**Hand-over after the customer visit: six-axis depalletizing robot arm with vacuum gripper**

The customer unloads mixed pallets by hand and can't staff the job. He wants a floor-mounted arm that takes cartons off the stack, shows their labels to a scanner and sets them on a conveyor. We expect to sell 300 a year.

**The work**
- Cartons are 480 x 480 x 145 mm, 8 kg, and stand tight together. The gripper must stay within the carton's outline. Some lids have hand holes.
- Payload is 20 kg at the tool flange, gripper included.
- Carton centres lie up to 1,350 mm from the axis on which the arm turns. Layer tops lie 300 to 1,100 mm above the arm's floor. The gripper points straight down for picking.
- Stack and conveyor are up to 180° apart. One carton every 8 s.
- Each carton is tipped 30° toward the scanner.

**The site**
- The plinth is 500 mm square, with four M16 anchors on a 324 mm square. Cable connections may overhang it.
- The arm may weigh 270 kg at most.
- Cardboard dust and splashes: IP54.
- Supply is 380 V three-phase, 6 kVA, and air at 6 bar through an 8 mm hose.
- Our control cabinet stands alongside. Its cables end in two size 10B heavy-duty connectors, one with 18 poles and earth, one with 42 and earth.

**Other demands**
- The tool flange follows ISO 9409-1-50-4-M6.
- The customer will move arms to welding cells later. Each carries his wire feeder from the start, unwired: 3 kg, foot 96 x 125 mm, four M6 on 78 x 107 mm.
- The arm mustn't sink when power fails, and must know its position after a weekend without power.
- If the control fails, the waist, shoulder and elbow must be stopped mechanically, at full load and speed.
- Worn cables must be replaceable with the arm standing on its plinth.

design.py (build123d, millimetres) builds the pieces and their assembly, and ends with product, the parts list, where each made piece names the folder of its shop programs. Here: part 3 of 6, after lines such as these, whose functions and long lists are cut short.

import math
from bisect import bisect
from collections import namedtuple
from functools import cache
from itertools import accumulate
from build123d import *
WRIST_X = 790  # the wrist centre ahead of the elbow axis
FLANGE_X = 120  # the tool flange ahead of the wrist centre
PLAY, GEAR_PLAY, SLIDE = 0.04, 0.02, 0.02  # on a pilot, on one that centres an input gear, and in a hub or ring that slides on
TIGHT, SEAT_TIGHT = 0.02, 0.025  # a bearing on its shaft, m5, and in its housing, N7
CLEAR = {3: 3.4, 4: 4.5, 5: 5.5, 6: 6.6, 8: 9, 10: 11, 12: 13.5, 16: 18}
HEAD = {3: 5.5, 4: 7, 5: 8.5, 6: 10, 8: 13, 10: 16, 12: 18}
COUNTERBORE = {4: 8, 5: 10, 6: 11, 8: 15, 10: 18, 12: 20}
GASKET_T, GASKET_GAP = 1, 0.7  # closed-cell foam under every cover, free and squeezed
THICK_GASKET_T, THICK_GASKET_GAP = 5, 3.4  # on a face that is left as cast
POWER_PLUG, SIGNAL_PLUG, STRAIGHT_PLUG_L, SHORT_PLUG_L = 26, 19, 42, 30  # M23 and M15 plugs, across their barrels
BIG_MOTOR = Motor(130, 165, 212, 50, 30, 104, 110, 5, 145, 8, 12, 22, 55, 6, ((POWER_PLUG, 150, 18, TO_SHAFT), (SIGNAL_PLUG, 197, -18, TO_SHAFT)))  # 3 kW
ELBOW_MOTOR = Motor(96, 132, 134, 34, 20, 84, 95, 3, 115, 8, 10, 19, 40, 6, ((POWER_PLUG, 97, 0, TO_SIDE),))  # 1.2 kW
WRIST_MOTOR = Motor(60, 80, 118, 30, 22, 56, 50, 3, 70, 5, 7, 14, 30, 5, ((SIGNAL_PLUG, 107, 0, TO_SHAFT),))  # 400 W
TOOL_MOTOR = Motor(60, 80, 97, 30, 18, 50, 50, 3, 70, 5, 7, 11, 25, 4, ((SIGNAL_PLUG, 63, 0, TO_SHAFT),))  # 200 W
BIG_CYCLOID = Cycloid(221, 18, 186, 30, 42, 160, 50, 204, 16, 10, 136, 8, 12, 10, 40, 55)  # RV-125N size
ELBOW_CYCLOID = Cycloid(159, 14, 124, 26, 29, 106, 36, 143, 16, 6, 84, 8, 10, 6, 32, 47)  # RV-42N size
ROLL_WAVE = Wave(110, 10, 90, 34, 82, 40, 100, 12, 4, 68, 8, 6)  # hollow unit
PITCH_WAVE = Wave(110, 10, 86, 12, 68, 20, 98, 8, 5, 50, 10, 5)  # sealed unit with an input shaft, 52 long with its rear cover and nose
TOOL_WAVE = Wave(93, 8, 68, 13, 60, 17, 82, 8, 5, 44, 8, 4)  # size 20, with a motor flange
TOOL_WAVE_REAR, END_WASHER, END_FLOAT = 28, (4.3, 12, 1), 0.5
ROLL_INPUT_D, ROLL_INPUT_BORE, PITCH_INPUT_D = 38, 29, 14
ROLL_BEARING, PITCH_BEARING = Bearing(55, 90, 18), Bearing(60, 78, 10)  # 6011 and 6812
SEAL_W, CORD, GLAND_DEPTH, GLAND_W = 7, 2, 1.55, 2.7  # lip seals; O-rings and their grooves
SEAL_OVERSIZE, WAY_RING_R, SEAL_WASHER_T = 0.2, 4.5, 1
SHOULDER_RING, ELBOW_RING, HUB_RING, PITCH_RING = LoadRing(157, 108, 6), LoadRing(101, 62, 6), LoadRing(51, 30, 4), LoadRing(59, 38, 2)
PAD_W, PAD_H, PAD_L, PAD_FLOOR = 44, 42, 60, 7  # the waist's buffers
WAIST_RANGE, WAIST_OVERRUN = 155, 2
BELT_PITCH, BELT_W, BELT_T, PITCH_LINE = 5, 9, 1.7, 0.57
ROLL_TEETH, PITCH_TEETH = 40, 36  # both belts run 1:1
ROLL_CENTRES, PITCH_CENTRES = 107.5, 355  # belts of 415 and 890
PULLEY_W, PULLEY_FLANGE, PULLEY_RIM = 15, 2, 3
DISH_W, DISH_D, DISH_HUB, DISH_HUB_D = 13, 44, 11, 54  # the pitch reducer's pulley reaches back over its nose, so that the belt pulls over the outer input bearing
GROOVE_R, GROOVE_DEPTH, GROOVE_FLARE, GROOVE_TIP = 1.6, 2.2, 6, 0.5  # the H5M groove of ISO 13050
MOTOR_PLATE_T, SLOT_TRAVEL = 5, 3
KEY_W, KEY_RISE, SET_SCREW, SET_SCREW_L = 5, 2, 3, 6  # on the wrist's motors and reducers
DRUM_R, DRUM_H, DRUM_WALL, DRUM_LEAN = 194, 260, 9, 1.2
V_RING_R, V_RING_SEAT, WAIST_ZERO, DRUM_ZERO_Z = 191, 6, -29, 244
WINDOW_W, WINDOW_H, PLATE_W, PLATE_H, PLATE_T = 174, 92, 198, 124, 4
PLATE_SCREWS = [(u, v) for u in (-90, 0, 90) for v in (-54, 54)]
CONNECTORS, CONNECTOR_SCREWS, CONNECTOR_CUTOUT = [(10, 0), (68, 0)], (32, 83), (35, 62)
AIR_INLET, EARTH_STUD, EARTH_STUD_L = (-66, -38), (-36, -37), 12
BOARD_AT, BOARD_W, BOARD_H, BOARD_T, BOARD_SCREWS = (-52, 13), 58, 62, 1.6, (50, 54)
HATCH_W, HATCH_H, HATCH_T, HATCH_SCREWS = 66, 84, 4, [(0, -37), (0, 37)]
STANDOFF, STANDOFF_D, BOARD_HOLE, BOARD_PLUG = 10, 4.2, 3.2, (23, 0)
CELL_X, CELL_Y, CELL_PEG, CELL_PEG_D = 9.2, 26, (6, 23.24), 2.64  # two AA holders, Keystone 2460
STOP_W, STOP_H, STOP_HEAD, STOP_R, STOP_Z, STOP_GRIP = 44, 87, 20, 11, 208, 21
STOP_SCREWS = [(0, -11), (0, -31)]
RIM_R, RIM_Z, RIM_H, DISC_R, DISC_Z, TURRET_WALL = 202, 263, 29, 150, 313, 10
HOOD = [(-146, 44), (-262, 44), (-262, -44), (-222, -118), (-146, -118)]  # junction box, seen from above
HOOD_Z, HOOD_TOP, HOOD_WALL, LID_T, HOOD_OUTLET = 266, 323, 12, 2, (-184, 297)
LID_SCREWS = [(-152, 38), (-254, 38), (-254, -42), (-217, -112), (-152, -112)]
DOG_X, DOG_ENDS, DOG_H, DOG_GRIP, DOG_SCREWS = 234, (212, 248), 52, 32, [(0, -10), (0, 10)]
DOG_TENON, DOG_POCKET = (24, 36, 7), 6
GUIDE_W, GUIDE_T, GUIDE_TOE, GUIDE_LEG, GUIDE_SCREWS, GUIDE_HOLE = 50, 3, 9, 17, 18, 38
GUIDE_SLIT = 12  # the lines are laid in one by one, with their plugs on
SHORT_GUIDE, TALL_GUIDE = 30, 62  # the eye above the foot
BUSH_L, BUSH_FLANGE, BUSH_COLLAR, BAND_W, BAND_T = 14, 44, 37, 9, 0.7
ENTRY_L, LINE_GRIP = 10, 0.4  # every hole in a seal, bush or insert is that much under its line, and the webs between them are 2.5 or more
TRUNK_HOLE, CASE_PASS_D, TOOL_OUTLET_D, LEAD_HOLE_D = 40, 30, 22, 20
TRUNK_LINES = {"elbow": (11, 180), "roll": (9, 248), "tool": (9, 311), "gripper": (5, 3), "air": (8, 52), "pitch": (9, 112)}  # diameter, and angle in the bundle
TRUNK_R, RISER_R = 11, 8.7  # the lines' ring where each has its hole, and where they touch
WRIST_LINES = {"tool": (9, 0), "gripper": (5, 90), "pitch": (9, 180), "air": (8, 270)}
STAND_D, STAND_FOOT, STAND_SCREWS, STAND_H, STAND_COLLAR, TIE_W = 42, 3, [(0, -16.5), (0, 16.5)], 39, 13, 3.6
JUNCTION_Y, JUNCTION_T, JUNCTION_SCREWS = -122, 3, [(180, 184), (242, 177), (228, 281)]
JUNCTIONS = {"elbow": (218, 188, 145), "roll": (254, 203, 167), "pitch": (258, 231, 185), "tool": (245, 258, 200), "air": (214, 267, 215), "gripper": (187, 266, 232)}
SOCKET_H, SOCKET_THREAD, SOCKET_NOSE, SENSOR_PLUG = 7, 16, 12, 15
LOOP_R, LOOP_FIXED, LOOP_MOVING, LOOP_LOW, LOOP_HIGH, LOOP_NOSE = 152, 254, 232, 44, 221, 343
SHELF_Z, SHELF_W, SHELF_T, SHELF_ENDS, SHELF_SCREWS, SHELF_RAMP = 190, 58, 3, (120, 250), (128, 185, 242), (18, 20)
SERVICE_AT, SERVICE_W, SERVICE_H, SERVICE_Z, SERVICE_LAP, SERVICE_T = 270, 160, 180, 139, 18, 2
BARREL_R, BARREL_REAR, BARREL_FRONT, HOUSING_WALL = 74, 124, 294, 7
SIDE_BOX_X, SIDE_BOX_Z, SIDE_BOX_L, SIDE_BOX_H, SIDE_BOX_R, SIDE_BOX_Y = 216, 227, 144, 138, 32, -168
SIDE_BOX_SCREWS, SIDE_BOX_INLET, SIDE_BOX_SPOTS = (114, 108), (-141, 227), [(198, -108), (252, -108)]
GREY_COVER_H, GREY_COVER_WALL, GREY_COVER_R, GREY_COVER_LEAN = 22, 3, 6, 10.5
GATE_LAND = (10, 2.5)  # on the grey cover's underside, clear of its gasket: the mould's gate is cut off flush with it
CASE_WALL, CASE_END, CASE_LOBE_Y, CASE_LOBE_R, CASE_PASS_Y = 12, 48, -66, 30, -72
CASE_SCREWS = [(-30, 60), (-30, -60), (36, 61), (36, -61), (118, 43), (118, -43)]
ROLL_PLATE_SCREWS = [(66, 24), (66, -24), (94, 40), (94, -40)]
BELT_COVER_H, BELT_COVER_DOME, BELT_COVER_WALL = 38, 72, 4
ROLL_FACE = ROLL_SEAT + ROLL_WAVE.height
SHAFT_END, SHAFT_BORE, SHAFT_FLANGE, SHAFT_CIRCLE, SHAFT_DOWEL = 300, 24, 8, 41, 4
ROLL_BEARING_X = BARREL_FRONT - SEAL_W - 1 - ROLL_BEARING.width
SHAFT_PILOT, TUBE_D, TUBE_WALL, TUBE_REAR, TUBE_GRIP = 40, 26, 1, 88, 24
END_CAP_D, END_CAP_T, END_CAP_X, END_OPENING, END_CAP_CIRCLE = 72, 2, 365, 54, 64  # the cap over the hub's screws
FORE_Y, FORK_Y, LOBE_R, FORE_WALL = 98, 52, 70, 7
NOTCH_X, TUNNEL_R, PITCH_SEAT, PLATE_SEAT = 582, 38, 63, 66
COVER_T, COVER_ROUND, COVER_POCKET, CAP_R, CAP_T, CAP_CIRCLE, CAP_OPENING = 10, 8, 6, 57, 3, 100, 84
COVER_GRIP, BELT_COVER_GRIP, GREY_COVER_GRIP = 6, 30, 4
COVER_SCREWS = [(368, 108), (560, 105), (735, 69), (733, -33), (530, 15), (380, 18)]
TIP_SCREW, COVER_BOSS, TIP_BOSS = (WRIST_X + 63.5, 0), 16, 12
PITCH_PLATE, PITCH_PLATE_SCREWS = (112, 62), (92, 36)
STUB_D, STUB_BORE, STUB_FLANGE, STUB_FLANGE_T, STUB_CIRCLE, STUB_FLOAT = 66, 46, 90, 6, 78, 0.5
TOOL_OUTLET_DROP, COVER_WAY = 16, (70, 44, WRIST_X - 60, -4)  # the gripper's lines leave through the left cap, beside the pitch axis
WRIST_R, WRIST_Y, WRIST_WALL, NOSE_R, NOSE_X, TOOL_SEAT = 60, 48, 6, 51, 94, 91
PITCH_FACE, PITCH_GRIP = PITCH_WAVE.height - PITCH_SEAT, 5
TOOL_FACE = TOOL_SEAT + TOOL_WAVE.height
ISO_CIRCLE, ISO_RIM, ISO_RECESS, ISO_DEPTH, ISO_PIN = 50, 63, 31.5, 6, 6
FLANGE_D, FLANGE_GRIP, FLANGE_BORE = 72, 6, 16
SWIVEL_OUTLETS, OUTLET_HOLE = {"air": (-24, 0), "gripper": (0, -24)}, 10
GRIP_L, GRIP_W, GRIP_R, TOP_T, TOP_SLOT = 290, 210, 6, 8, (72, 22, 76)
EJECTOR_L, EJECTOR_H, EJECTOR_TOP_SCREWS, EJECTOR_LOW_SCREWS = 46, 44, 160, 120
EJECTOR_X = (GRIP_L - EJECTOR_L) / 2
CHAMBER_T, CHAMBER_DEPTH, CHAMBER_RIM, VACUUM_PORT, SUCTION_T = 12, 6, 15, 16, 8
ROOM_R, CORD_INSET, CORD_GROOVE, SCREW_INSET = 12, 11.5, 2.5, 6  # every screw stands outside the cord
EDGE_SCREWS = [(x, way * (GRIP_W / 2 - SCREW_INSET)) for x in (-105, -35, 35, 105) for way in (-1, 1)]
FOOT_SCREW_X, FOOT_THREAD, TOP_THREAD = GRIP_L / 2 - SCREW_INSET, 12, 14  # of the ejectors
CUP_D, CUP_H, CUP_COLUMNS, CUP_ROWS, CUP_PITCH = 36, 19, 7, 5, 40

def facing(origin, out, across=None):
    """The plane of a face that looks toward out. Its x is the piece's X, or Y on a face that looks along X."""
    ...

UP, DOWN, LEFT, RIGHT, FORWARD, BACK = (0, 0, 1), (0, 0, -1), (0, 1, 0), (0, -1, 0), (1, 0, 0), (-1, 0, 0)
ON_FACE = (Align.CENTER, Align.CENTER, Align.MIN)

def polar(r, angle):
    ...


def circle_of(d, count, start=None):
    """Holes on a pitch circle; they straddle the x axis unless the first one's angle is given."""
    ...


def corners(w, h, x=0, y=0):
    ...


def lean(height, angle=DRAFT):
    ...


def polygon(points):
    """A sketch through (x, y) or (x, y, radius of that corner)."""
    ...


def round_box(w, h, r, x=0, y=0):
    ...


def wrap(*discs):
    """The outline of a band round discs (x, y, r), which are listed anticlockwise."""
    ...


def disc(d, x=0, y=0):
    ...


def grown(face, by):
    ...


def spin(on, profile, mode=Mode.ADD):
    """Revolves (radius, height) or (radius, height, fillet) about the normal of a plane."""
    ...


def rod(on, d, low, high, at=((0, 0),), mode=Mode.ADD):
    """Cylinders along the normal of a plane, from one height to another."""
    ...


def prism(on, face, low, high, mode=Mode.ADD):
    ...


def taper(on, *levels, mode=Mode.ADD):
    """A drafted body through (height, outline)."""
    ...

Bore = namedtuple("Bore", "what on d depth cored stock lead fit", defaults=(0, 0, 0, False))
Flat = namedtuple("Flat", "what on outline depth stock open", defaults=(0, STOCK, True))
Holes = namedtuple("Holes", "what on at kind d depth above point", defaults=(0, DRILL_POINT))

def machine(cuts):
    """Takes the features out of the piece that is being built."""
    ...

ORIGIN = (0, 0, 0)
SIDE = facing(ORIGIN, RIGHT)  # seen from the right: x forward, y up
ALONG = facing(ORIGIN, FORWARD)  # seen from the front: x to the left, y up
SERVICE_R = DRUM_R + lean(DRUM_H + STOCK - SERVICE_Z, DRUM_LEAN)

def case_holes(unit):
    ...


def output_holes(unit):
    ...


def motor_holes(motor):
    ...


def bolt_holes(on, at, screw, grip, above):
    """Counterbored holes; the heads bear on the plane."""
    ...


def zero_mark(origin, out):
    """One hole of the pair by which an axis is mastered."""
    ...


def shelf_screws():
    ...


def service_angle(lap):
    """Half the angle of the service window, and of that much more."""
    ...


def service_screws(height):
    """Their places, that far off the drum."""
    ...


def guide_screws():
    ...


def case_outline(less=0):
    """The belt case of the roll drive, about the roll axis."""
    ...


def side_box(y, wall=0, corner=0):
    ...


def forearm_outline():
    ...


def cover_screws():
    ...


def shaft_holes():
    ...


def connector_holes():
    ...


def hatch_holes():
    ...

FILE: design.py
def make_connector_plate():
    with BuildPart() as part:
        with BuildSketch():
            RectangleRounded(PLATE_W, PLATE_H, 6)
            with Locations(*CONNECTORS):
                RectangleRounded(*CONNECTOR_CUTOUT, 3, mode=Mode.SUBTRACT)
            with Locations(BOARD_AT):
                RectangleRounded(BOARD_W + 2, BOARD_H + 2, 1, mode=Mode.SUBTRACT)
            for at, d in ((PLATE_SCREWS, CLEAR[5]), (connector_holes(), 4), ([AIR_INLET], 12), ([EARTH_STUD], 5), (hatch_holes(), 3)):
                with Locations(*at):
                    Circle(d / 2, mode=Mode.SUBTRACT)
        extrude(amount=PLATE_T)
    return part.part


def make_battery_hatch():
    """Comes out with the board, so that the cells are changed with the cabinet plugged in"""
    with BuildPart() as part:
        with BuildSketch():
            RectangleRounded(HATCH_W, HATCH_H, 5)
            for at, d in ((HATCH_SCREWS, CLEAR[3]), (corners(*BOARD_SCREWS), STANDOFF_D)):
                with Locations(*at):
                    Circle(d / 2, mode=Mode.SUBTRACT)
        extrude(amount=HATCH_T)
    return part.part


def make_junction_lid():
    with BuildPart() as part:
        with BuildSketch():
            add(polygon([(x, y, 4) for x, y in HOOD]))
            with Locations(*LID_SCREWS):
                Circle(CLEAR[4] / 2, mode=Mode.SUBTRACT)
        extrude(amount=LID_T)
    return part.part


def drum_shell(lap, low, t, mode=Mode.ADD):
    """A sheet that follows the drum, that far off it, over the service window and that much more."""
    r, half, angle = SERVICE_R + low, SERVICE_H / 2 + lap, service_angle(lap)
    edge = Pos(0, 0, -SERVICE_R) * Rot(0, -90 - angle, 0) * polygon([(r, -half), (r + t, -half), (r + t, half), (r, half)])
    revolve(edge, Axis((0, 0, -SERVICE_R), LEFT), 2 * angle, mode=mode)


def service_sheet(low, t, window=False):
    with BuildPart() as part:
        drum_shell(SERVICE_LAP, low, t)
        if window:
            drum_shell(0, low - 1, t + 2, Mode.SUBTRACT)
        with Locations(*service_screws(low)):
            Cylinder(CLEAR[5] / 2, 3 * t, mode=Mode.SUBTRACT)
    return part.part


def make_service_cover():
    """Behind it the waist's chain is inspected, and taken out and opened to change a line"""
    return service_sheet(THICK_GASKET_GAP, SERVICE_T)


def make_service_gasket():
    """Thick enough to follow the cast drum; drawn free"""
    return service_sheet((THICK_GASKET_GAP - THICK_GASKET_T) / 2, THICK_GASKET_T, window=True)


def shelf_cuts():
    top = Plane.XY.offset(SHELF_T)
    return [Holes("screw holes", top, shelf_screws(), "drill", CLEAR[4], SHELF_T + 1), Holes("countersinks", top, shelf_screws(), "sink", 9, 4.5)]


def make_chain_shelf():
    """The chain's upper run slides on it; its ends are bent down to lead the links on"""
    with BuildPart() as part:
        (first, last), (length, slope) = SHELF_ENDS, SHELF_RAMP
        across = lambda angle: Rot(0, 0, angle) * (SIDE * polygon([(LOOP_R + i * SHELF_W / 2, j * SHELF_T) for i, j in ((-1, 0), (1, 0), (1, 1), (-1, 1))]))
        revolve(across(first), Axis.Z, last - first)
        for angle, way in ((first, -1), (last, 1)):
            fold = Axis((0, 0, -SHELF_T), (*polar(-way, angle), 0))
            revolve(across(angle), fold, slope)
            extrude(across(angle).rotate(fold, slope), length, dir=(*polar(way * polar(1, slope)[0], angle + 90), -polar(1, slope)[1]))
        machine(shelf_cuts())
    return part.part


def make_junction_plate():
    """Carries a socket for each line, where a hand reaches it under the grey cover"""
    with BuildPart() as part:
        with BuildSketch():
            add(polygon([(170, 182, 4), (196, 169, 10), (246, 170, 14), (276, 196, 24), (276, 258, 24), (246, 284, 14), (226, 286, 10), (192, 284, 10), (170, 272, 4)]))
            for at, d in ((JUNCTION_SCREWS, CLEAR[4]), ([place[:2] for place in JUNCTIONS.values()], SOCKET_THREAD + 0.3)):
                with Locations(*at):
                    Circle(d / 2, mode=Mode.SUBTRACT)
        extrude(amount=JUNCTION_T)
    return part.part


def make_cable_guide(eye=SHORT_GUIDE):
    """An angle whose foot lies on z = 0; the harness runs along Y through the slit eye in its leg."""
    with BuildPart() as part:
        t, leg = GUIDE_T, GUIDE_LEG
        prism(ALONG, polygon([(-GUIDE_TOE, 0), (leg + t, 0, 2 * t), (leg + t, eye), (leg, eye), (leg, t, t), (-GUIDE_TOE, t)]), -GUIDE_W / 2, GUIDE_W / 2)
        rod(SIDE, GUIDE_W, -leg - t, -leg, [(0, eye)])
        rod(SIDE, GUIDE_HOLE, -leg - t, -leg, [(0, eye)], Mode.SUBTRACT)
        prism(SIDE, round_box(GUIDE_SLIT, GUIDE_W, 1, 0, eye + GUIDE_W / 2), -leg - t, -leg, Mode.SUBTRACT)
        rod(Plane.XY, CLEAR[5], 0, t, guide_screws(), Mode.SUBTRACT)
    return part.part


def make_tall_guide():
    return make_cable_guide(TALL_GUIDE)


def load_ring(size, at, screw):
    with BuildPart() as part:
        with BuildSketch():
            Circle(size.outside / 2)
            Circle(size.bore / 2, mode=Mode.SUBTRACT)
            with Locations(*at):
                Circle(CLEAR[screw] / 2, mode=Mode.SUBTRACT)
        extrude(amount=size.t)
    return part.part


def make_shoulder_ring():
    return load_ring(SHOULDER_RING, output_holes(BIG_CYCLOID), BIG_CYCLOID.out_screw)


def make_elbow_ring():
    return load_ring(ELBOW_RING, output_holes(ELBOW_CYCLOID), ELBOW_CYCLOID.out_screw)


def make_hub_ring():
    return load_ring(HUB_RING, shaft_holes(), 6)


def make_pitch_ring():
    return load_ring(PITCH_RING, output_holes(PITCH_WAVE), PITCH_WAVE.out_screw)


def gasket(outline, opening, at, screw, bosses=(), t=GASKET_T):
    """A frame of foam; bosses are the diameters of its eyes round the screws"""
    with BuildPart() as part:
        with BuildSketch():
            add(outline)
            add(opening, mode=Mode.SUBTRACT)
            for place, d in zip(at, bosses):
                add(disc(d, *place) & outline)
            with Locations(*at):
                Circle(max(CLEAR[screw], 0.8 * t) / 2, mode=Mode.SUBTRACT)
        extrude(amount=t)
    return part.part


def make_plate_gasket():
    return gasket(round_box(PLATE_W, PLATE_H, 6), round_box(WINDOW_W, WINDOW_H, 4), PLATE_SCREWS, 5)


def make_hatch_gasket():
    return gasket(round_box(HATCH_W, HATCH_H, 5), round_box(BOARD_W + 2, BOARD_H + 2, 1), HATCH_SCREWS, 3)


def make_lid_gasket():
    return gasket(polygon([(x, y, 4) for x, y in HOOD]), grown(grown(polygon(HOOD), -HOOD_WALL - 4), 4), LID_SCREWS, 4)


def make_junction_gasket():
    return gasket(cover_outline(), side_box(SIDE_BOX_Y, HOUSING_WALL + 1, 20)[1].moved(Pos(-SIDE_BOX_X, -SIDE_BOX_Z)), corners(*SIDE_BOX_SCREWS), 4)


def make_belt_gasket():
    return gasket(case_outline(), case_outline(BELT_COVER_WALL + 1), CASE_SCREWS, 4, [12] * len(CASE_SCREWS))


def make_side_gasket():
    return gasket(forearm_outline(), grown(forearm_outline(), -FORE_WALL), cover_screws(), 4, [COVER_BOSS] * len(COVER_SCREWS) + [TIP_BOSS])


def make_cap_gasket():
    return gasket(disc(2 * CAP_R), disc(CAP_OPENING), circle_of(CAP_CIRCLE, 4), 3)


def make_end_gasket():
    return gasket(disc(END_CAP_D), disc(END_OPENING), circle_of(END_CAP_CIRCLE, 4), 3, t=THICK_GASKET_T)


def motor_plate(outline, motor_at, slots):
    """A wrist motor's plate: it slides in its slots to tension the belt"""
    with BuildPart() as part:
        with BuildSketch():
            add(outline)
            with Locations(*slots):
                SlotCenterToCenter(SLOT_TRAVEL, CLEAR[5], mode=Mode.SUBTRACT)
            with Locations(motor_at):
                Circle(WRIST_MOTOR.pilot / 2 + 0.2, mode=Mode.SUBTRACT)
                with Locations(*motor_holes(WRIST_MOTOR)):
                    Circle(WRIST_MOTOR.screw / 2, mode=Mode.SUBTRACT)
        extrude(amount=MOTOR_PLATE_T)
    return part.part


def make_roll_plate():
    half = [(57, 32, 4), (86, 47, 4), (103, 47, 4), (110, 35, 4), (146, 35, 8)]
    return motor_plate(polygon([*half, *[(x, -y, r) for x, y, r in reversed(half)]]), (ROLL_CENTRES, 0), ROLL_PLATE_SCREWS)


def make_pitch_plate():
    return motor_plate(round_box(*PITCH_PLATE, 8), (0, 0), corners(*PITCH_PLATE_SCREWS))


def wrist_cap_cuts():
    top = Plane.XY.offset(CAP_T)
    return [Holes("screw holes", top, circle_of(CAP_CIRCLE, 4), "drill", CLEAR[3], CAP_T + 1), Holes("countersinks", top, circle_of(CAP_CIRCLE, 4), "sink", 6.8, 3.4)]


def make_wrist_cap():
    with BuildPart() as part:
        Cylinder(CAP_R, CAP_T, align=ON_FACE)
        machine(wrist_cap_cuts())
    return part.part


def make_outlet_cap():
    """The left cap, with the way out for the gripper's lines"""
    with BuildPart() as part:
        add(make_wrist_cap())
        rod(Plane.XY, TOOL_OUTLET_D, 0, CAP_T, [(0, TOOL_OUTLET_DROP)], Mode.SUBTRACT)
    return part.part


def make_end_cap():
    """Screwed over the cored opening of the forearm's hub, which it overlaps by 9 all round"""
    with BuildPart() as part:
        with BuildSketch():
            Circle(END_CAP_D / 2)
            with Locations(*circle_of(END_CAP_CIRCLE, 4)):
                Circle(CLEAR[3] / 2, mode=Mode.SUBTRACT)
        extrude(amount=END_CAP_T)
    return part.part


def make_battery_board():
    """Keeps the encoders' turn counts while the cabinet is off"""
    with BuildPart() as part:
        with BuildSketch():
            Rectangle(BOARD_W, BOARD_H)
            with Locations(*corners(*BOARD_SCREWS)):
                Circle(BOARD_HOLE / 2, mode=Mode.SUBTRACT)
            with Locations(*[(x + way * CELL_PEG[0], way * CELL_PEG[1]) for x in (-CELL_X, CELL_X) for way in (1, -1)]):
                Circle(CELL_PEG_D / 2, mode=Mode.SUBTRACT)
        extrude(amount=BOARD_T)
    return part.part

# ---------------------------------------------------------------- Covers and the waist's stop
@cache
def belt_cover_skin():
    with BuildPart() as part:
        taper(Plane.XY, (-2, case_outline()), (BELT_COVER_H - 6, case_outline(1)), (BELT_COVER_H - 1.5, case_outline(3)), (BELT_COVER_H, case_outline(7)))
        taper(Plane.XY, (BELT_COVER_H - 8, belt_cover_dome(0, 0)), (BELT_COVER_DOME - 14, belt_cover_dome(3, 10)), (BELT_COVER_DOME - 4, belt_cover_dome(7, 19)), (BELT_COVER_DOME, belt_cover_dome(13, 22)))
    return part.part


def belt_cover_dome(less, inward):
    """The room in which the wrist's cables turn into the roll shaft."""
    return wrap((CASE_LOBE_Y + inward, 0, CASE_LOBE_R - 2 - less), (-10, 0, CASE_LOBE_R + 2 - less))


@cache
def belt_cover_room():
    with BuildPart() as part:
        wall = BELT_COVER_WALL
        taper(Plane.XY, (-3, case_outline(wall + 0.5)), (BELT_COVER_H - wall - 3, case_outline(wall + 1.5)), (BELT_COVER_H - wall - 0.5, case_outline(wall + 4)))
        taper(Plane.XY, (BELT_COVER_H - 12, belt_cover_dome(wall + 0.5, 0)), (BELT_COVER_DOME - 14, belt_cover_dome(wall + 3, 11)), (BELT_COVER_DOME - wall, belt_cover_dome(wall + 8, 21)))
        with Locations(*[(x, y, -4) for x, y in CASE_SCREWS]):
            Cone(6, 7.4, BELT_COVER_H + 2, align=ON_FACE, mode=Mode.SUBTRACT)
    return part.part


def belt_cover_cuts():
    return [Flat("joint face", facing(ORIGIN, DOWN), case_outline(-2)),
            *bolt_holes(Plane.XY.offset(BELT_COVER_GRIP), CASE_SCREWS, 4, BELT_COVER_GRIP, BELT_COVER_H - BELT_COVER_GRIP + 1)]


def make_belt_cover():
    with BuildPart() as part:
        add(belt_cover_skin())
        add(belt_cover_room(), mode=Mode.SUBTRACT)
        machine(belt_cover_cuts())
    return part.part


def cover_outline(less=0):
    return round_box(SIDE_BOX_L - 2 * less, SIDE_BOX_H - 2 * less, SIDE_BOX_R - less)


def cover_dome(wall):
    """The grey cover's body, that far under its skin."""
    with BuildPart() as part:
        extrude(cover_outline(wall), GREY_COVER_H - wall, taper=GREY_COVER_LEAN)
        fillet(part.edges().group_by(Axis.Z)[-1], GREY_COVER_R - wall)
    return part.part


def junction_cover_hollow():
    with BuildPart() as part:
        add(cover_dome(GREY_COVER_WALL))
        with Locations(*[(x, y, 0) for x, y in corners(*SIDE_BOX_SCREWS)]):
            Cone(6, 6 + lean(GREY_COVER_H), GREY_COVER_H, align=ON_FACE, mode=Mode.SUBTRACT)
        fillet([edge for edge in part.edges(Select.NEW) if edge.center().Z > 1], GREY_COVER_WALL / 2)
    return part.part


def make_junction_cover():
    """The grey cover of the elbow's side box."""
    with BuildPart() as part:
        add(cover_dome(0))
        prism(Plane.XY, round_box(GATE_LAND[0], 2, 0.5, 0, 1 - SIDE_BOX_H / 2), 0, GATE_LAND[1])
        add(junction_cover_hollow(), mode=Mode.SUBTRACT)
        with Locations(*[(x, y, GREY_COVER_GRIP) for x, y in corners(*SIDE_BOX_SCREWS)]):
            Cone(COUNTERBORE[4] / 2, COUNTERBORE[4] / 2 + lean(GREY_COVER_H), GREY_COVER_H, align=ON_FACE, mode=Mode.SUBTRACT)
        rod(Plane.XY, CLEAR[4], 0, GREY_COVER_GRIP, corners(*SIDE_BOX_SCREWS), Mode.SUBTRACT)
    return part.part


def side_cover_outline(hand):
    return grown(forearm_outline() if hand > 0 else forearm_outline().mirror(Plane.XZ), 0)


def side_cover_cuts(hand):
    """hand: 1 on the right, -1 on the left."""
    top, screws = Plane.XY.offset(COVER_T), [(x, hand * y) for x, y in cover_screws()]
    with BuildSketch() as hollow:
        add(grown(side_cover_outline(-hand), -19))
        with Locations((WRIST_X, 0)):
            Circle(CAP_R + 2, mode=Mode.SUBTRACT)
    pocket = grown(grown(hollow.faces().sort_by(SortBy.AREA)[-1], -12), 12)
    way = [Flat("way for the tool's lines", facing(ORIGIN, DOWN), round_box(*COVER_WAY[:2], 11, *COVER_WAY[2:]), COVER_POCKET, 0, False)] if hand < 0 else []
    return [Flat("hollow", facing(ORIGIN, DOWN), pocket, COVER_POCKET, 0, False), *way,
            Bore("opening under the cap", facing((WRIST_X, 0, COVER_T), UP), CAP_OPENING, COVER_T + 0.5),
            *bolt_holes(Plane.XY.offset(COVER_GRIP), screws, 4, COVER_GRIP - 0.9, COVER_T - COVER_GRIP),
            Holes("cap screws", top, [(WRIST_X + x, y) for x, y in circle_of(CAP_CIRCLE, 4)], "tap", 3, 7.5)]


def side_cover(hand):
    with BuildPart() as part:
        extrude(side_cover_outline(hand), COVER_T, dir=UP)
        fillet(part.faces().sort_by(Axis.Z)[-1].edges(), COVER_ROUND)
        machine(side_cover_cuts(hand))
    return part.part


def make_right_cover():
    return side_cover(1)


def make_left_cover():
    return side_cover(-1)


def make_lead_stand():
    """Stands over the tool motor's plug, in its frame. The lead is tied into its slit collar, so that the pitch axis twists the lead and not the plug"""
    with BuildPart() as part:
        bore, collar, lead, top = SIGNAL_PLUG / 2 + 1.3, STAND_COLLAR / 2, WRIST_LINES["tool"][0] / 2, SHORT_PLUG_L + 0.5
        spin(Plane.XY, [(bore, -1), (STAND_D / 2, -1), (STAND_D / 2, STAND_FOOT - 1), (bore + 2, STAND_FOOT - 1, 0.8), (bore + 2, top + 2, 2), (collar, top + 2, 0.8), (collar, STAND_H), (lead, STAND_H, 1), (lead, top), (bore, top)])
        Box(2 * bore + 5, 2 * STAND_D, 3 * STAND_H, mode=Mode.INTERSECT)
        Box(STAND_D, 2 * lead - 1.5, 3 * STAND_H, align=(Align.MIN, Align.CENTER, Align.CENTER), mode=Mode.SUBTRACT)
        rod(Plane.XY, CLEAR[3], -1, STAND_FOOT, STAND_SCREWS, Mode.SUBTRACT)
    return part.part


def pad_face(way):
    return facing((way * STOP_HEAD / 2, PAD_H / 2 + 1, PAD_W / 2), (way, 0, 0))


def stop_outline():
    x, y = STOP_W / 2, STOP_H / 2
    return polygon([(-x, -y, STOP_R), (x, -y, STOP_R), (x, y, 1), (-x, y, 1)])


def stop_head():
    """What stays of the block between the pads, seen from above."""
    return facing((0, 0, PAD_W / 2), LEFT) * round_box(STOP_HEAD, PAD_W + 4, 1)


def stop_block_cuts():
    return [*bolt_holes(Plane.XY.offset(STOP_GRIP), STOP_SCREWS, 10, STOP_GRIP, PAD_W - STOP_GRIP), Holes("pad screws", pad_face(1), [(0, 0)], "tap", 8, STOP_HEAD + 3)]


def make_stop_block():
    """Stands in a slot of the base, whose cheeks take the blow; its head is narrowed for the pads"""
    with BuildPart() as part:
        extrude(stop_outline(), PAD_W)
        with Locations(*[(way * (STOP_W + STOP_HEAD) / 2, STOP_H / 2) for way in (1, -1)]):
            Box(STOP_W, STOP_H, PAD_W, align=ON_FACE, mode=Mode.SUBTRACT)
        machine(stop_block_cuts())
    return part.part


def dog_outline():
    """Its flanks lie flat on the pads where they meet."""
    cos, sin = polar(1, 180 - WAIST_RANGE - WAIST_OVERRUN)
    flank = [(x - DOG_X, (x * sin - STOP_HEAD / 2 - PAD_L) / cos, 2) for x in DOG_ENDS]
    return polygon([*flank, *[(x, -y, r) for x, y, r in reversed(flank)]])


TENON_H = DOG_POCKET - 0.5


def stop_dog_cuts():
    return bolt_holes(Plane.XY.offset(DOG_GRIP), DOG_SCREWS, 10, DOG_GRIP + TENON_H, DOG_H - DOG_GRIP)


def make_stop_dog():
    """Its tenon sits in a pocket under the turret's rim; it meets the pads just past the waist's range; steel and bolted on, not cast on"""
    with BuildPart() as part:
        extrude(dog_outline(), DOG_H)
        extrude(round_box(*DOG_TENON), -TENON_H)
        machine(stop_dog_cuts())
    return part.part


# ---------------------------------------------------------------- Turned pieces
# Four runs of (radius, height), each starting at an end face: outside from one end, outside from the other, inside from that other end, inside from the first
Profile = namedtuple("Profile", "outside outside_back inside_back inside")


def outline_of(profile):
    return [*profile.outside, *reversed(profile.outside_back), *profile.inside_back, *reversed(profile.inside)]


def turned(profile, cuts=()):
    with BuildPart() as part:
        spin(Plane.XY, outline_of(profile))
        machine(cuts)
    return part.part


def roll_shaft_profile():
    """From the reducer's output through the bearing and the seal into the forearm's hub"""
    end, seat, pilot, flange, bore, tube = SHAFT_END - ROLL_FACE, (ROLL_BEARING.bore + TIGHT) / 2, (SHAFT_PILOT - PLAY) / 2, ROLL_WAVE.output / 2, SHAFT_BORE / 2, TUBE_D / 2 + 0.05
    lead, spigot = ROLL_BEARING_X + ROLL_BEARING.width - ROLL_FACE, (ROLL_BEARING.bore - PLAY) / 2
    return Profile([(spigot - 0.6, end), (spigot, end - 1), (spigot, lead + 0.5), (seat, lead), (seat, SHAFT_FLANGE), (flange - 0.5, SHAFT_FLANGE), (flange, SHAFT_FLANGE - 0.5)],
                   [(pilot - 0.5, -3), (pilot, -2.5), (pilot, 0), (flange - 0.5, 0), (flange, 0.5)],
                   [(tube + 0.5, -3), (tube, -2.5), (tube, TUBE_GRIP), (bore, TUBE_GRIP)], [(bore + 1, end), (bore, end - 1)])


def roll_shaft_cuts():
    end = Plane.XY.offset(SHAFT_END - ROLL_FACE)
    return [Holes("bolt holes", facing(ORIGIN, DOWN), output_holes(ROLL_WAVE), "drill", CLEAR[6], SHAFT_FLANGE + 0.5),
            Holes("hub screws", end, shaft_holes(), "tap", 6, 14), Holes("dowel", end, [(SHAFT_CIRCLE / 2, 0)], "ream", SHAFT_DOWEL, 6)]


def make_roll_shaft():
    return turned(roll_shaft_profile(), roll_shaft_cuts())


def make_cable_tube():
    """Keeps the cables off the reducer's fast input"""
    with BuildPart() as part:
        with BuildSketch():
            Circle(TUBE_D / 2)
            Circle(TUBE_D / 2 - TUBE_WALL, mode=Mode.SUBTRACT)
        extrude(amount=ROLL_FACE + TUBE_GRIP - TUBE_REAR)
    return part.part


def stub_axle_profile():
    """The wrist's left bearing floats on it, since the reducer locates the wrist; z = 0 is its seat on the fork"""
    bore, body, journal, shoulder = STUB_BORE / 2, (STUB_D - PLAY) / 2, (PITCH_BEARING.bore - SLIDE) / 2, WRIST_Y + STUB_FLOAT - PITCH_SEAT
    tip, flange, back = shoulder - STUB_FLOAT - PITCH_BEARING.width - 1, STUB_FLANGE / 2, STUB_FLANGE_T
    return Profile([(journal - 0.6, tip), (journal, tip + 1), (journal, shoulder), (body - 0.5, shoulder), (body, shoulder + 0.5), (body, 0), (flange - 0.5, 0), (flange, 0.5)],
                   [(flange - 0.5, back), (flange, back - 0.5)], [(bore + 2, back), (bore, back - 2)], [(bore + 0.5, tip), (bore, tip + 0.5)])


def stub_axle_cuts():
    return [Holes("bolt holes", Plane.XY.offset(STUB_FLANGE_T), circle_of(STUB_CIRCLE, 4), "drill", CLEAR[5], STUB_FLANGE_T + 0.5)]


def make_stub_axle():
    return turned(stub_axle_profile(), stub_axle_cuts())


def tool_flange_profile():
    """ISO 9409-1-50-4-M6 on its outer face; z = 0 lies on the reducer's output."""
    face, r, rim, recess, pilot = FLANGE_X - TOOL_FACE, FLANGE_D / 2, (ISO_RIM - PLAY) / 2, ISO_RECESS / 2, TOOL_WAVE.output / 2
    step = face - ISO_DEPTH
    return Profile([(rim - 0.5, face), (rim, face - 0.5), (rim, step), (r - 0.5, step), (r, step - 0.5)], [(r - 0.5, -2), (r, -1.5)],
                   [(pilot + 0.5, -2), (pilot, -1.5), (pilot, 0), (FLANGE_BORE / 2, 0)], [(recess + 0.5, face), (recess, face - 0.5), (recess, step), (FLANGE_BORE / 2, step)])


def tool_flange_cuts():
    face = Plane.XY.offset(FLANGE_X - TOOL_FACE)
    return [*bolt_holes(Plane.XY.offset(FLANGE_GRIP), output_holes(TOOL_WAVE), 4, FLANGE_GRIP, FLANGE_X - TOOL_FACE - FLANGE_GRIP),
            Holes("tool threads", face, circle_of(ISO_CIRCLE, 4), "tap", 6, 14), Holes("tool pin", face, [(ISO_CIRCLE / 2, 0)], "ream", ISO_PIN, 7)]


def flange_zero():
    return [zero_mark((0, FLANGE_D / 2, 2.8), LEFT)]


def make_tool_flange():
    return turned(tool_flange_profile(), tool_flange_cuts() + flange_zero())


def iso_holes(on, depth):
    return [Holes("bolt holes", on, circle_of(ISO_CIRCLE, 4), "drill", CLEAR[6], depth + 0.5), Holes("pin", on, [(0, ISO_CIRCLE / 2)], "ream", ISO_PIN, depth + 0.5)]


def pulley_r(teeth):
    return teeth * BELT_PITCH / (2 * math.pi) - PITCH_LINE


def pulley_profile(teeth, shaft, dished):
    r, bore, w = pulley_r(teeth), (shaft + SLIDE) / 2, DISH_W if dished else PULLEY_W
    rim = [(r - 0.3, w), (r, w - 0.3), (r, PULLEY_FLANGE), (r + PULLEY_RIM, PULLEY_FLANGE)]
    if not dished:
        return Profile(rim, [(r + PULLEY_RIM, 0)], [(bore + 0.5, 0), (bore, 0.5)], [(bore + 0.5, w), (bore, w - 0.5)])
    hub, dish, end = DISH_HUB_D / 2, DISH_D / 2, -DISH_HUB
    return Profile(rim, [(hub - 0.5, end), (hub, end + 0.5), (hub, 0), (r + PULLEY_RIM, 0)], [(bore + 0.5, end), (bore, end + 0.5)], [(dish + 0.5, w), (dish, w - 0.5), (dish, 0), (bore + 0.5, 0), (bore, -0.5)])


def keyway_top(shaft):
    return shaft / 2 + KEY_RISE + 0.3


def set_screw_face(r, dished):
    return facing((r, 0, -DISH_HUB / 2 if dished else (PULLEY_W + PULLEY_FLANGE) / 2), FORWARD)


def pulley_cuts(teeth, shaft, dished):
    """A set screw bears on the key; its way in is narrower than the groove that it lies in."""
    mouth, r = shaft / 2 + KEY_RISE + SET_SCREW_L + 2, DISH_HUB_D / 2 if dished else pulley_r(teeth)
    return [Holes("way for the set screw", set_screw_face(r, dished), [(0, 0)], "drill", SET_SCREW + 0.1, r - mouth, 1),
            Holes("set screw", set_screw_face(mouth, dished), [(0, 0)], "tap", SET_SCREW, SET_SCREW_L + 7)]


def groove_flank(teeth):
    """The upper flank of the groove on +X: the centre of its root, the foot and top of its straight, the centre of its tip's round, and where that meets the rim."""
    r, along, across = pulley_r(teeth), Vector(polar(1, GROOVE_FLARE)), Vector(polar(1, GROOVE_FLARE + 90))
    root = Vector(r - GROOVE_DEPTH + GROOVE_R, 0)
    start = root + across * (GROOVE_R + GROOVE_TIP)
    tip = start + along * (math.sqrt((r - GROOVE_TIP) ** 2 - start.dot(across) ** 2) - start.dot(along))
    return [(p.X, p.Y) for p in (root, root + across * GROOVE_R, tip - across * GROOVE_TIP, tip, tip.normalized() * r)]


def groove_outline(teeth):
    root, foot, top, _, rim = groove_flank(teeth)
    with BuildSketch() as sketch:
        with BuildLine():
            RadiusArc((root[0] - GROOVE_R, 0), foot, GROOVE_R)
            Line(foot, top)
            RadiusArc(top, rim, -GROOVE_TIP)
            Polyline(rim, (rim[0] + 1, rim[1]), (rim[0] + 1, 0))
            mirror(about=Plane.XZ)
        make_face()
    return sketch.sketch.face()


def pulley(teeth, shaft, dished=False):
    """HTD 5M, with one flange; the other pulley of the pair has its flange on the far side"""
    with BuildPart() as part:
        spin(Plane.XY, outline_of(pulley_profile(teeth, shaft, dished)))
        with BuildSketch(Plane.XY.offset(PULLEY_FLANGE)):
            with PolarLocations(0, teeth):
                add(groove_outline(teeth))
        extrude(amount=PULLEY_W, dir=UP, mode=Mode.SUBTRACT)
        Box(keyway_top(shaft), KEY_W, 2 * PULLEY_W, align=(Align.MIN, Align.CENTER, Align.CENTER), mode=Mode.SUBTRACT)
        machine(pulley_cuts(teeth, shaft, dished))
    return part.part


def make_motor_pulley():
    """On the roll motor."""
    return pulley(ROLL_TEETH, WRIST_MOTOR.shaft)


def make_roll_pulley():
    return pulley(ROLL_TEETH, ROLL_INPUT_D)


def make_pitch_pulley():
    """On the pitch motor."""
    return pulley(PITCH_TEETH, WRIST_MOTOR.shaft)


def make_dished_pulley():
    """On the pitch reducer."""
    return pulley(PITCH_TEETH, PITCH_INPUT_D, dished=True)


# ---------------------------------------------------------------- Gripper plates, each with z = 0 at its upper face
def grip_outline():
    return round_box(GRIP_L, GRIP_W, GRIP_R)


def plate(thickness, cuts):
    with BuildPart() as part:
        extrude(grip_outline(), -thickness)
        machine(cuts)
    return part.part


def top_plate_cuts():
    length, width, y = TOP_SLOT
    return [Bore("adapter pilot", Plane.XY, ISO_RECESS, TOP_T + 0.5, lead=0.5, fit=True), *iso_holes(Plane.XY, TOP_T),
            *[Flat("slot", Plane.XY, round_box(length, width, width / 2 - 0.5, 0, way * y), TOP_T + 0.5, 0, False) for way in (1, -1)],
            Holes("ways for the lines", Plane.XY, list(SWIVEL_OUTLETS.values()), "drill", OUTLET_HOLE, TOP_T + 0.5),
            Holes("ejector screws", Plane.XY, corners(2 * EJECTOR_X, EJECTOR_TOP_SCREWS), "drill", CLEAR[5], TOP_T + 0.5)]


def make_top_plate():
    return plate(TOP_T, top_plate_cuts())


def rim_outline(inset):
    return round_box(GRIP_L - 2 * inset, GRIP_W - 2 * inset, ROOM_R + CHAMBER_RIM - inset)


def foot_screws():
    return corners(2 * FOOT_SCREW_X, EJECTOR_LOW_SCREWS)


def chamber_cuts():
    under = facing((0, 0, -CHAMBER_T), DOWN)
    roof, through = under.offset(-CHAMBER_DEPTH), CHAMBER_T - CHAMBER_DEPTH + 0.5
    return [Flat("vacuum room", under, rim_outline(CHAMBER_RIM), CHAMBER_DEPTH, 0, False),
            Holes("vacuum ports", roof, [(-EJECTOR_X, 0), (EJECTOR_X, 0)], "flat", VACUUM_PORT, through),
            Holes("ejector screws", under, foot_screws(), "flat", CLEAR[5], CHAMBER_T + 0.5),
            Holes("edge screws", under, EDGE_SCREWS, "tap", 4, 8)]


def make_vacuum_chamber():
    with BuildPart() as part:
        add(plate(CHAMBER_T, chamber_cuts()))
        with BuildSketch(Plane.XY.offset(-CHAMBER_T)):
            add(rim_outline(CORD_INSET - CORD_GROOVE / 2))
            add(rim_outline(CORD_INSET + CORD_GROOVE / 2), mode=Mode.SUBTRACT)
        extrude(amount=GLAND_DEPTH, mode=Mode.SUBTRACT)
    return part.part


def cup_places():
    return [((i - (CUP_COLUMNS - 1) / 2) * CUP_PITCH, (j - (CUP_ROWS - 1) / 2) * CUP_PITCH) for i in range(CUP_COLUMNS) for j in range(CUP_ROWS)]


def suction_plate_cuts():
    return [Holes("cup threads", Plane.XY, cup_places(), "tap", 8, SUCTION_T + 2.5), Holes("edge screws", Plane.XY, EDGE_SCREWS, "drill", CLEAR[4], SUCTION_T + 0.5),
            Holes("ejector screws", Plane.XY, foot_screws(), "drill", CLEAR[5], SUCTION_T + 0.5)]


def make_suction_plate():
    return plate(SUCTION_T, suction_plate_cuts())


# ---------------------------------------------------------------- Bought: servo motors. z = 0 is the flange's face, the shaft points to +z, the sockets to +x.
def motor_section(motor, less=0, relieved=True):
    with BuildSketch() as sketch:
        Rectangle(motor.square - 2 * less, motor.square - 2 * less)
        Circle(motor.corner / 2 - less, mode=Mode.INTERSECT)
        if relieved:
            with PolarLocations(motor.circle / 2 + 10, 4, 45):
                SlotCenterToCenter(20, HEAD[motor.screw] + 3, mode=Mode.SUBTRACT)
    return sketch.sketch.face()


def socket_face(motor, k=0):
    _, behind, side, way = motor.sockets[k]
    return facing((motor.square / 2, side, -behind), FORWARD, way)


def keyed_spigot(plug):
    """The section of a plug's spigot: its flat keys it."""
    with BuildSketch() as sketch:
        Circle(plug / 2 - 3)
        with Locations((0, plug - 4)):
            Rectangle(plug, plug, mode=Mode.SUBTRACT)
    return sketch.sketch.face()


def sockets(motor, near, far):
    for k, (plug, behind, *_) in enumerate(motor.sockets):
        if near < behind < far:
            rod(socket_face(motor, k), plug + 2, -motor.square / 4, 0)
            prism(socket_face(motor, k), keyed_spigot(plug), -7, 0, Mode.SUBTRACT)


def make_stator(motor):
    with BuildPart() as part:
        rear = motor.brake + motor.cap - motor.length
        prism(Plane.XY, motor_section(motor, relieved=False), -motor.flange, 0)
        prism(Plane.XY, motor_section(motor, 0.5), rear, -motor.flange)
        rod(Plane.XY, motor.pilot - GEAR_PLAY, 0, motor.pilot_h)
        rod(Plane.XY, CLEAR[motor.screw], -motor.flange, 0, motor_holes(motor), Mode.SUBTRACT)
        rod(Plane.XY, motor.square / 2 + 1, rear, -motor.flange, mode=Mode.SUBTRACT)
        rod(Plane.XY, motor.shaft + 3.1, rear, motor.pilot_h, mode=Mode.SUBTRACT)
    return part.part


END_THREADS = {BIG_MOTOR: (6, 16), ELBOW_MOTOR: (6, 16), TOOL_MOTOR: (4, 11)}  # in the shafts whose hubs are held by an end screw


def make_rotor(motor):
    with BuildPart() as part:
        rod(Plane.XY, motor.shaft + 3, motor.cap - motor.length, motor.pilot_h)
        rod(Plane.XY, motor.shaft / 2, 8 - motor.length, 0)
        rod(Plane.XY, motor.square / 2, motor.brake + motor.cap - motor.length + 2, -motor.flange - 2)
        rod(Plane.XY, motor.shaft, 0, motor.shaft_l)
        with Locations((0, 0, motor.shaft_l * 0.4)):
            Box(motor.shaft / 2 + KEY_RISE, motor.key - 0.02, motor.shaft_l * 0.6 - 1, align=(Align.MIN, Align.CENTER, Align.MIN))
        if motor in END_THREADS:
            d, deep = END_THREADS[motor]
            rod(Plane.XY, d, motor.shaft_l - deep, motor.shaft_l, mode=Mode.SUBTRACT)
    return part.part


def make_brake(motor):
    with BuildPart() as part:
        rear = motor.cap - motor.length
        prism(Plane.XY, motor_section(motor, 1), rear, rear + motor.brake)
        sockets(motor, -rear - motor.brake, -rear)
        if motor == TOOL_MOTOR:  # threads for a strain relief, beside the socket
            rod(socket_face(motor), 3, -7, 0, STAND_SCREWS, Mode.SUBTRACT)
        rod(Plane.XY, motor.shaft + 3.1, rear, rear + motor.brake, mode=Mode.SUBTRACT)
    return part.part


def make_encoder(motor):
    with BuildPart() as part:
        r = motor.cap_d / 2
        spin(Plane.XY, [(0, -motor.length), (r - 1, -motor.length, motor.cap / 5), (r, motor.cap - motor.length), (0, motor.cap - motor.length)])
        if motor == WRIST_MOTOR:  # square to its end
            prism(Plane.XY, motor_section(motor, 1.5), 1 - motor.length, motor.cap - motor.length)
        elif motor != TOOL_MOTOR:  # the cap's four ears and screws
            rod(Plane.XY, 11, motor.cap / 2 - motor.length, motor.cap - motor.length, circle_of(motor.cap_d + 5, 4))
            rod(Plane.XY, HEAD[3], motor.cap / 2 - motor.length - 3, motor.cap - motor.length, circle_of(motor.cap_d + 7, 4))
        sockets(motor, motor.length - motor.cap, motor.length)
        rod(Plane.XY, motor.shaft / 2 + 1, 7 - motor.length, motor.cap - motor.length, mode=Mode.SUBTRACT)
    return part.part


def plug_mouth(plug):
    """Where the lead leaves an angled plug."""
    return Vector(1.4 * plug, 0, plug / 2 + 3)


def make_angle_plug(plug):
    with BuildPart() as part:
        prism(Plane.XY, keyed_spigot(plug), -7, 0)
        spin(Plane.XY, [(0, 0), (plug / 2, 0), (plug / 2, plug + 3, plug / 4), (0, plug + 3)])
        rod(ALONG, plug * 0.75, 0, plug_mouth(plug).X, [(0, plug_mouth(plug).Z)])
    return part.part


def make_straight_plug(length):
    with BuildPart() as part:
        prism(Plane.XY, keyed_spigot(SIGNAL_PLUG), -7, 0)
        spin(Plane.XY, [(0, 0), (SIGNAL_PLUG / 2, 0), (SIGNAL_PLUG / 2, length - 10), (7.5, length), (0, length)])
    return part.part


def make_panel_socket(plug):
    """z = 0 lies on the junction plate."""
    with BuildPart() as part:
        rod(Plane.XY, SOCKET_THREAD + 5, 0, SOCKET_H)
        rod(Plane.XY, SOCKET_THREAD, -SOCKET_NOSE, 0)
        prism(Plane.XY, keyed_spigot(plug), SOCKET_H - 7, SOCKET_H, Mode.SUBTRACT)
    return part.part


def make_air_union():
    """Its ports lie where a plug's lead and a socket's would."""
    with BuildPart() as part:
        (end, _, z), d = plug_mouth(SENSOR_PLUG) + Vector(0, 0, SOCKET_H), TRUNK_LINES["air"][0]
        rod(Plane.XY, SOCKET_THREAD + 5, 0, SOCKET_H)
        spin(Plane.XY, [(0, -SOCKET_NOSE), (SOCKET_THREAD / 2, -SOCKET_NOSE), (SOCKET_THREAD / 2, z + 8, 4), (0, z + 8)])
        rod(ALONG, d + 5, 0, end, [(0, z)])
        rod(ALONG, d - 2.5, 0, end, [(0, z)], Mode.SUBTRACT)
        rod(Plane.XY, d - 2, -SOCKET_NOSE, z + 3, mode=Mode.SUBTRACT)
    return part.part


def make_socket_nut():
    with BuildPart() as part:
        with BuildSketch():
            RegularPolygon(9.5, 6, major_radius=False)
            Circle(SOCKET_THREAD / 2, mode=Mode.SUBTRACT)
        extrude(amount=4)
    return part.part


# ---------------------------------------------------------------- Bought: reducers. z = 0 is the case's seat, the output looks to +z; teeth are not drawn.
def pilot_r(d):
    return (d - GEAR_PLAY) / 2


def races(bore, heights, size, mode):
    """Rows of balls or rollers, drawn as ribs, which lock a bearing's two halves together."""
    for z in heights:
        r, half = bore / 2 + size, size * 1.2
        spin(Plane.XY, [(bore / 2 - 1, z - half), (r, z - half), (r, z + half), (bore / 2 - 1, z + half)], mode)


def cycloid_rows(unit):
    return 12 - unit.spigot_l, unit.case_h - 10


def make_cycloid_case(unit):
    with BuildPart() as part:
        r, spigot, bore = unit.d / 2, pilot_r(unit.spigot), unit.output / 2 + 0.1
        spin(Plane.XY, [(bore, -unit.spigot_l), (spigot - 1, -unit.spigot_l), (spigot, 1 - unit.spigot_l), (spigot, -8 - GLAND_W / 2), (spigot - GLAND_DEPTH, -8 - GLAND_W / 2), (spigot - GLAND_DEPTH, GLAND_W / 2 - 8),
                        (spigot, GLAND_W / 2 - 8), (spigot, 0), (r, 0), (r, unit.flange), (spigot, unit.flange), (spigot, unit.case_h), (bore, unit.case_h)])
        races(unit.output, cycloid_rows(unit), 4.05, Mode.SUBTRACT)
        rod(Plane.XY, CLEAR[unit.screw], 0, unit.flange, case_holes(unit), Mode.SUBTRACT)
    return part.part


def face_ring_r(unit):
    """The O-ring on an output lies inside its bolts and dowel."""
    return unit.out_circle / 2 - unit.out_screw - 5


def output_thread(unit):
    return 1.5 * unit.out_screw + 3


def gland(r):
    return ring(2 * r - GLAND_W, 2 * r + GLAND_W, GLAND_DEPTH)


def make_cycloid_output(unit, grease_ways):
    with BuildPart() as part:
        r, top, ring = pilot_r(unit.output), unit.height, face_ring_r(unit)
        spin(Plane.XY, [(unit.hub / 2 + 1, 2 - unit.spigot_l), (r, 2 - unit.spigot_l), (r, top - 0.5), (r - 0.5, top), (ring + GLAND_W / 2, top), (ring + GLAND_W / 2, top - GLAND_DEPTH), (ring - GLAND_W / 2, top - GLAND_DEPTH),
                        (ring - GLAND_W / 2, top), (unit.hub / 2 + 1, top)])
        races(unit.output, cycloid_rows(unit), 4, Mode.ADD)
        rod(Plane.XY, unit.out_screw, top - output_thread(unit), top, output_holes(unit), Mode.SUBTRACT)
        rod(Plane.XY, unit.dowel, top - unit.dowel, top, [(unit.out_circle / 2, 0)], Mode.SUBTRACT)
        # The inlet runs down to the far side of the discs, and the outlet starts on their near side, so that new grease passes through the gears; the room round cranks and pins is drawn as that way
        for (x, y), low in zip(grease_ways, (-unit.spigot_l, top - 15)):
            rod(Plane.XY, 5, low, top, [(x, y)], Mode.SUBTRACT)
            if low > 0:
                rod(facing((0, y, low + 3), BACK), 4, 0, -x, mode=Mode.SUBTRACT)
            if math.hypot(x, y) > ring:
                add(Pos(x, y, top - GLAND_DEPTH) * gland(WAY_RING_R), mode=Mode.SUBTRACT)
    return part.part


GEAR_GRIP = 30


def make_input_gear(unit, motor):
    """Comes with its reducer; drawn in the motor's frame."""
    with BuildPart() as part:
        near, hub, tip = motor.pilot_h + 0.5, unit.hub / 2, motor.shaft_l + GEAR_GRIP
        spin(Plane.XY, [(motor.shaft / 2, near), (hub, near), (hub, motor.shaft_l + 3), (hub - 2, motor.shaft_l + 5), (hub * 0.65, motor.shaft_l + 5), (hub * 0.65, tip), (3.3, tip), (3.3, motor.shaft_l), (motor.shaft / 2, motor.shaft_l)])
        with Locations((0, 0, near)):
            Box(keyway_top(motor.shaft), motor.key, motor.shaft_l - near, align=(Align.MIN, Align.CENTER, Align.MIN), mode=Mode.SUBTRACT)
    return part.part


def input_rows(unit, rear):
    """The two bearings of an input shaft, at either end of the unit's rear."""
    return [-unit.flange - 1, 7 - unit.flange - sum(length for _, length in rear)] if rear else []


def make_wave_case(unit, bore, rear=()):
    """Circular spline and the outer ring of the crossed roller bearing; the flange lies behind z = 0."""
    with BuildPart() as part:
        r, spigot, out = unit.d / 2, (unit.spigot - PLAY) / 2, unit.output / 2 + 0.1
        spin(Plane.XY, [(bore / 2 + 0.05, -unit.flange), (r, -unit.flange), (r, 0), (spigot, 0), (spigot, unit.spigot_l - 0.5), (spigot - 0.5, unit.spigot_l), (out, unit.spigot_l), (out, -2), (bore / 2 + 0.05, -2)])
        races(unit.output, [unit.spigot_l - 5], 2.05, Mode.SUBTRACT)
        rod(Plane.XY, CLEAR[unit.screw], -unit.flange, 0, case_holes(unit), Mode.SUBTRACT)
        for (d, length), end in zip(rear, accumulate(length for _, length in rear)):
            add(Pos(0, 0, -unit.flange - end) * ring(bore + 0.1, d, length))
        races(bore, input_rows(unit, rear), 2.55, Mode.SUBTRACT)
    return part.part


def wave_cam(unit):
    """Radius and top of the wave generator."""
    return unit.output * 0.36, unit.height - output_thread(unit) - 2


def make_wave_output(unit, bore=0, dowel=None):
    """Flexspline and the inner ring of the crossed roller bearing."""
    with BuildPart() as part:
        r, (cam, top) = (unit.output - PLAY) / 2, wave_cam(unit)
        spin(Plane.XY, [(cam + 0.3, -1), (r, -1), (r, unit.height - 0.5), (r - 0.5, unit.height), (bore / 2, unit.height), (bore / 2, top + 0.5), (cam + 0.3, top + 0.5)])
        races(unit.output, [unit.spigot_l - 5], 2, Mode.ADD)
        rod(Plane.XY, unit.out_screw, unit.height - output_thread(unit), unit.height, output_holes(unit), Mode.SUBTRACT)
        if dowel:
            rod(Plane.XY, dowel[0], unit.height + PITCH_GRIP - dowel[1], unit.height, [(unit.out_circle / 2, 0)], Mode.SUBTRACT)
    return part.part


def make_wave_input(unit, shaft, length, hub, bore=0, rear=()):
    """Wave generator on its keyed input shaft."""
    with BuildPart() as part:
        cam, top = wave_cam(unit)
        spin(Plane.XY, [(bore / 2, -length), (shaft / 2, -length), (shaft / 2, -1), (cam, -1), (cam, top), (bore / 2, top)])
        races(shaft, input_rows(unit, rear), 2.5, Mode.ADD)
        with Locations((shaft / 2 - 2, 0, 1 - length)):
            Box(2 + KEY_RISE, KEY_W - 0.02, hub - 2, align=(Align.MIN, Align.CENTER, Align.MIN))
    return part.part


def make_tool_case():
    """The tool reducer's flange lies ahead of z = 0, and its motor flange behind."""
    with BuildPart() as part:
        unit = TOOL_WAVE
        prism(Plane.XY, motor_section(TOOL_MOTOR, relieved=False), -TOOL_WAVE_REAR, 0)
        rod(Plane.XY, unit.d - PLAY, 0, unit.flange)
        rod(Plane.XY, unit.spigot, 0, unit.spigot_l)
        rod(Plane.XY, TOOL_MOTOR.pilot, -TOOL_WAVE_REAR, 0, mode=Mode.SUBTRACT)
        rod(Plane.XY, unit.output + 0.2, 0, unit.spigot_l, mode=Mode.SUBTRACT)
        races(unit.output, [unit.spigot_l - 5], 2.05, Mode.SUBTRACT)
        rod(Plane.XY, CLEAR[unit.screw], 0, unit.flange, case_holes(unit), Mode.SUBTRACT)
        rod(Plane.XY, TOOL_MOTOR.screw, -TOOL_WAVE_REAR, 12 - TOOL_WAVE_REAR, motor_holes(TOOL_MOTOR), Mode.SUBTRACT)
    return part.part


def make_tool_output():
    with BuildPart() as part:
        unit, r = TOOL_WAVE, (TOOL_WAVE.output - PLAY) / 2
        spin(Plane.XY, [(22.3, -14), (24, -14), (24, 0.5), (r, 0.5), (r, unit.height - 0.5), (r - 0.5, unit.height), (0, unit.height), (0, 5), (10, 5), (10, 0), (22.3, 0)])
        races(unit.output, [unit.spigot_l - 5], 2, Mode.ADD)
        rod(Plane.XY, unit.out_screw, unit.height - output_thread(unit), unit.height, output_holes(unit), Mode.SUBTRACT)
    return part.part


def make_tool_input():
    """Drawn in the motor's frame. The end screw draws it against the shaft's shoulder."""
    with BuildPart() as part:
        motor, bore, end = TOOL_MOTOR, (TOOL_MOTOR.shaft + SLIDE) / 2, TOOL_MOTOR.shaft_l + END_FLOAT
        spin(Plane.XY, [(bore, motor.pilot_h), (bore + 1.4, motor.pilot_h), (bore + 1.4, motor.pilot_h + 1), (11, motor.pilot_h + 1), (11, 15), (22, 15), (22, end), (bore, end)])
        Box(keyway_top(motor.shaft), motor.key, end, align=(Align.MIN, Align.CENTER, Align.MIN), mode=Mode.SUBTRACT)
    return part.part


# ---------------------------------------------------------------- Bought: bearings, seals, belts
def ring(bore, outside, width):
    with BuildPart() as part:
        with BuildSketch():
            Circle(outside / 2)
            Circle(bore / 2, mode=Mode.SUBTRACT)
        extrude(amount=width)
    return part.part


def make_inner_ring(bearing):
    with BuildPart() as part:
        land = bearing.bore + (bearing.outside - bearing.bore) / 3
        add(ring(bearing.bore, land, bearing.width))
        races(land, [bearing.width / 2], 1.5, Mode.ADD)
    return part.part


def make_outer_ring(bearing):
    """With balls and seals."""
    with BuildPart() as part:
        third, w = (bearing.outside - bearing.bore) / 6, bearing.width
        near, far, r = bearing.bore / 2 + third + 0.05, bearing.outside / 2 - third, bearing.outside / 2
        spin(Plane.XY, [(near, 0.4), (far, 0.4), (far, 0), (r, 0), (r, w), (far, w), (far, w - 0.4), (near, w - 0.4)])
        races(bearing.bore + 2 * third, [w / 2], 1.55, Mode.SUBTRACT)
    return part.part


def make_lip_seal(shaft, outside):
    with BuildPart() as part:
        r, big = shaft / 2, (outside + SEAL_OVERSIZE) / 2
        spin(Plane.XY, [(r + 1, 0), (big, 0), (big, SEAL_W), (big - 1.8, SEAL_W), (big - 1.8, 1.8), (r + 2.4, 1.8), (r + 2, 5.5), (r + 0.6, 5.5), (r - 0.2, 4.5), (r + 1, 2)])
    return part.part


def make_o_ring(middle_r):
    with BuildPart() as part:
        Torus(middle_r, CORD / 2)
    return part.part


def make_chamber_cord():
    with BuildPart() as part:
        path = rim_outline(CORD_INSET).outer_wire()
        sweep(Plane(path @ 0, z_dir=path % 0) * disc(CORD), path)
    return part.part


def make_v_ring():
    """Drawn as it sits, stretched on the drum, with its lip on the sole of the turret's rim; z = 0 is the step of the drum"""
    with BuildPart() as part:
        r, lip = V_RING_R - SEAL_OVERSIZE, RIM_Z - DRUM_H + V_RING_SEAT + SEAL_OVERSIZE
        spin(Plane.XY, [(r, 0), (r + 6.5, 0), (r + 6.5, 4), (r + 2.5, 4.5), (r + 7.5, lip - 1), (r + 6.5, lip), (r, 5.5)])
    return part.part


def make_belt(teeth, centres):
    """Round the motor's pulley at the origin and the driven one along X."""
    with BuildPart() as part:
        band = lambda more: wrap((0, 0, pulley_r(teeth) + more), (centres, 0, pulley_r(teeth) + more))
        extrude(band(BELT_T), BELT_W, dir=UP)
        extrude(band(0.02), BELT_W, dir=UP, mode=Mode.SUBTRACT)
    return part.part

# ---------------------------------------------------------------- Bought: fittings
def line_holes(lines, low, high):
    """They grip their lines, which are given as (diameter, place)."""
    for size, place in lines:
        rod(Plane.XY, size - LINE_GRIP, low, high, [place], Mode.SUBTRACT)


def trunk_places(r=TRUNK_R):
    return [(d, polar(r, angle)) for d, angle in TRUNK_LINES.values()]


def make_bush():
    """A band clip on its collar squeezes it onto the trunk's six lines"""
    with BuildPart() as part:
        r, collar, flange = GUIDE_HOLE / 2, BUSH_COLLAR / 2, BUSH_FLANGE / 2
        spin(Plane.XY, [(0, -BUSH_L), (collar, -BUSH_L), (collar, BAND_W - BUSH_L), (r + 0.8, -GUIDE_T - 1), (r + 0.8, -GUIDE_T), (r, -GUIDE_T), (r, 0), (flange, 0), (flange, 3, 1.2), (0, 3)])
        line_holes(trunk_places(), -BUSH_L, 3)
    return part.part


def make_band(d, w, t, lock):
    """A band clip or a cable tie, drawn tight; its lock, (length, height), lies at -y."""
    with BuildPart() as part:
        with BuildSketch():
            Circle(d / 2 + t)
            add(round_box(*lock, 1, 0, -(d + lock[1]) / 2 - t / 4))
            Circle(d / 2, mode=Mode.SUBTRACT)
        extrude(amount=w)
    return part.part
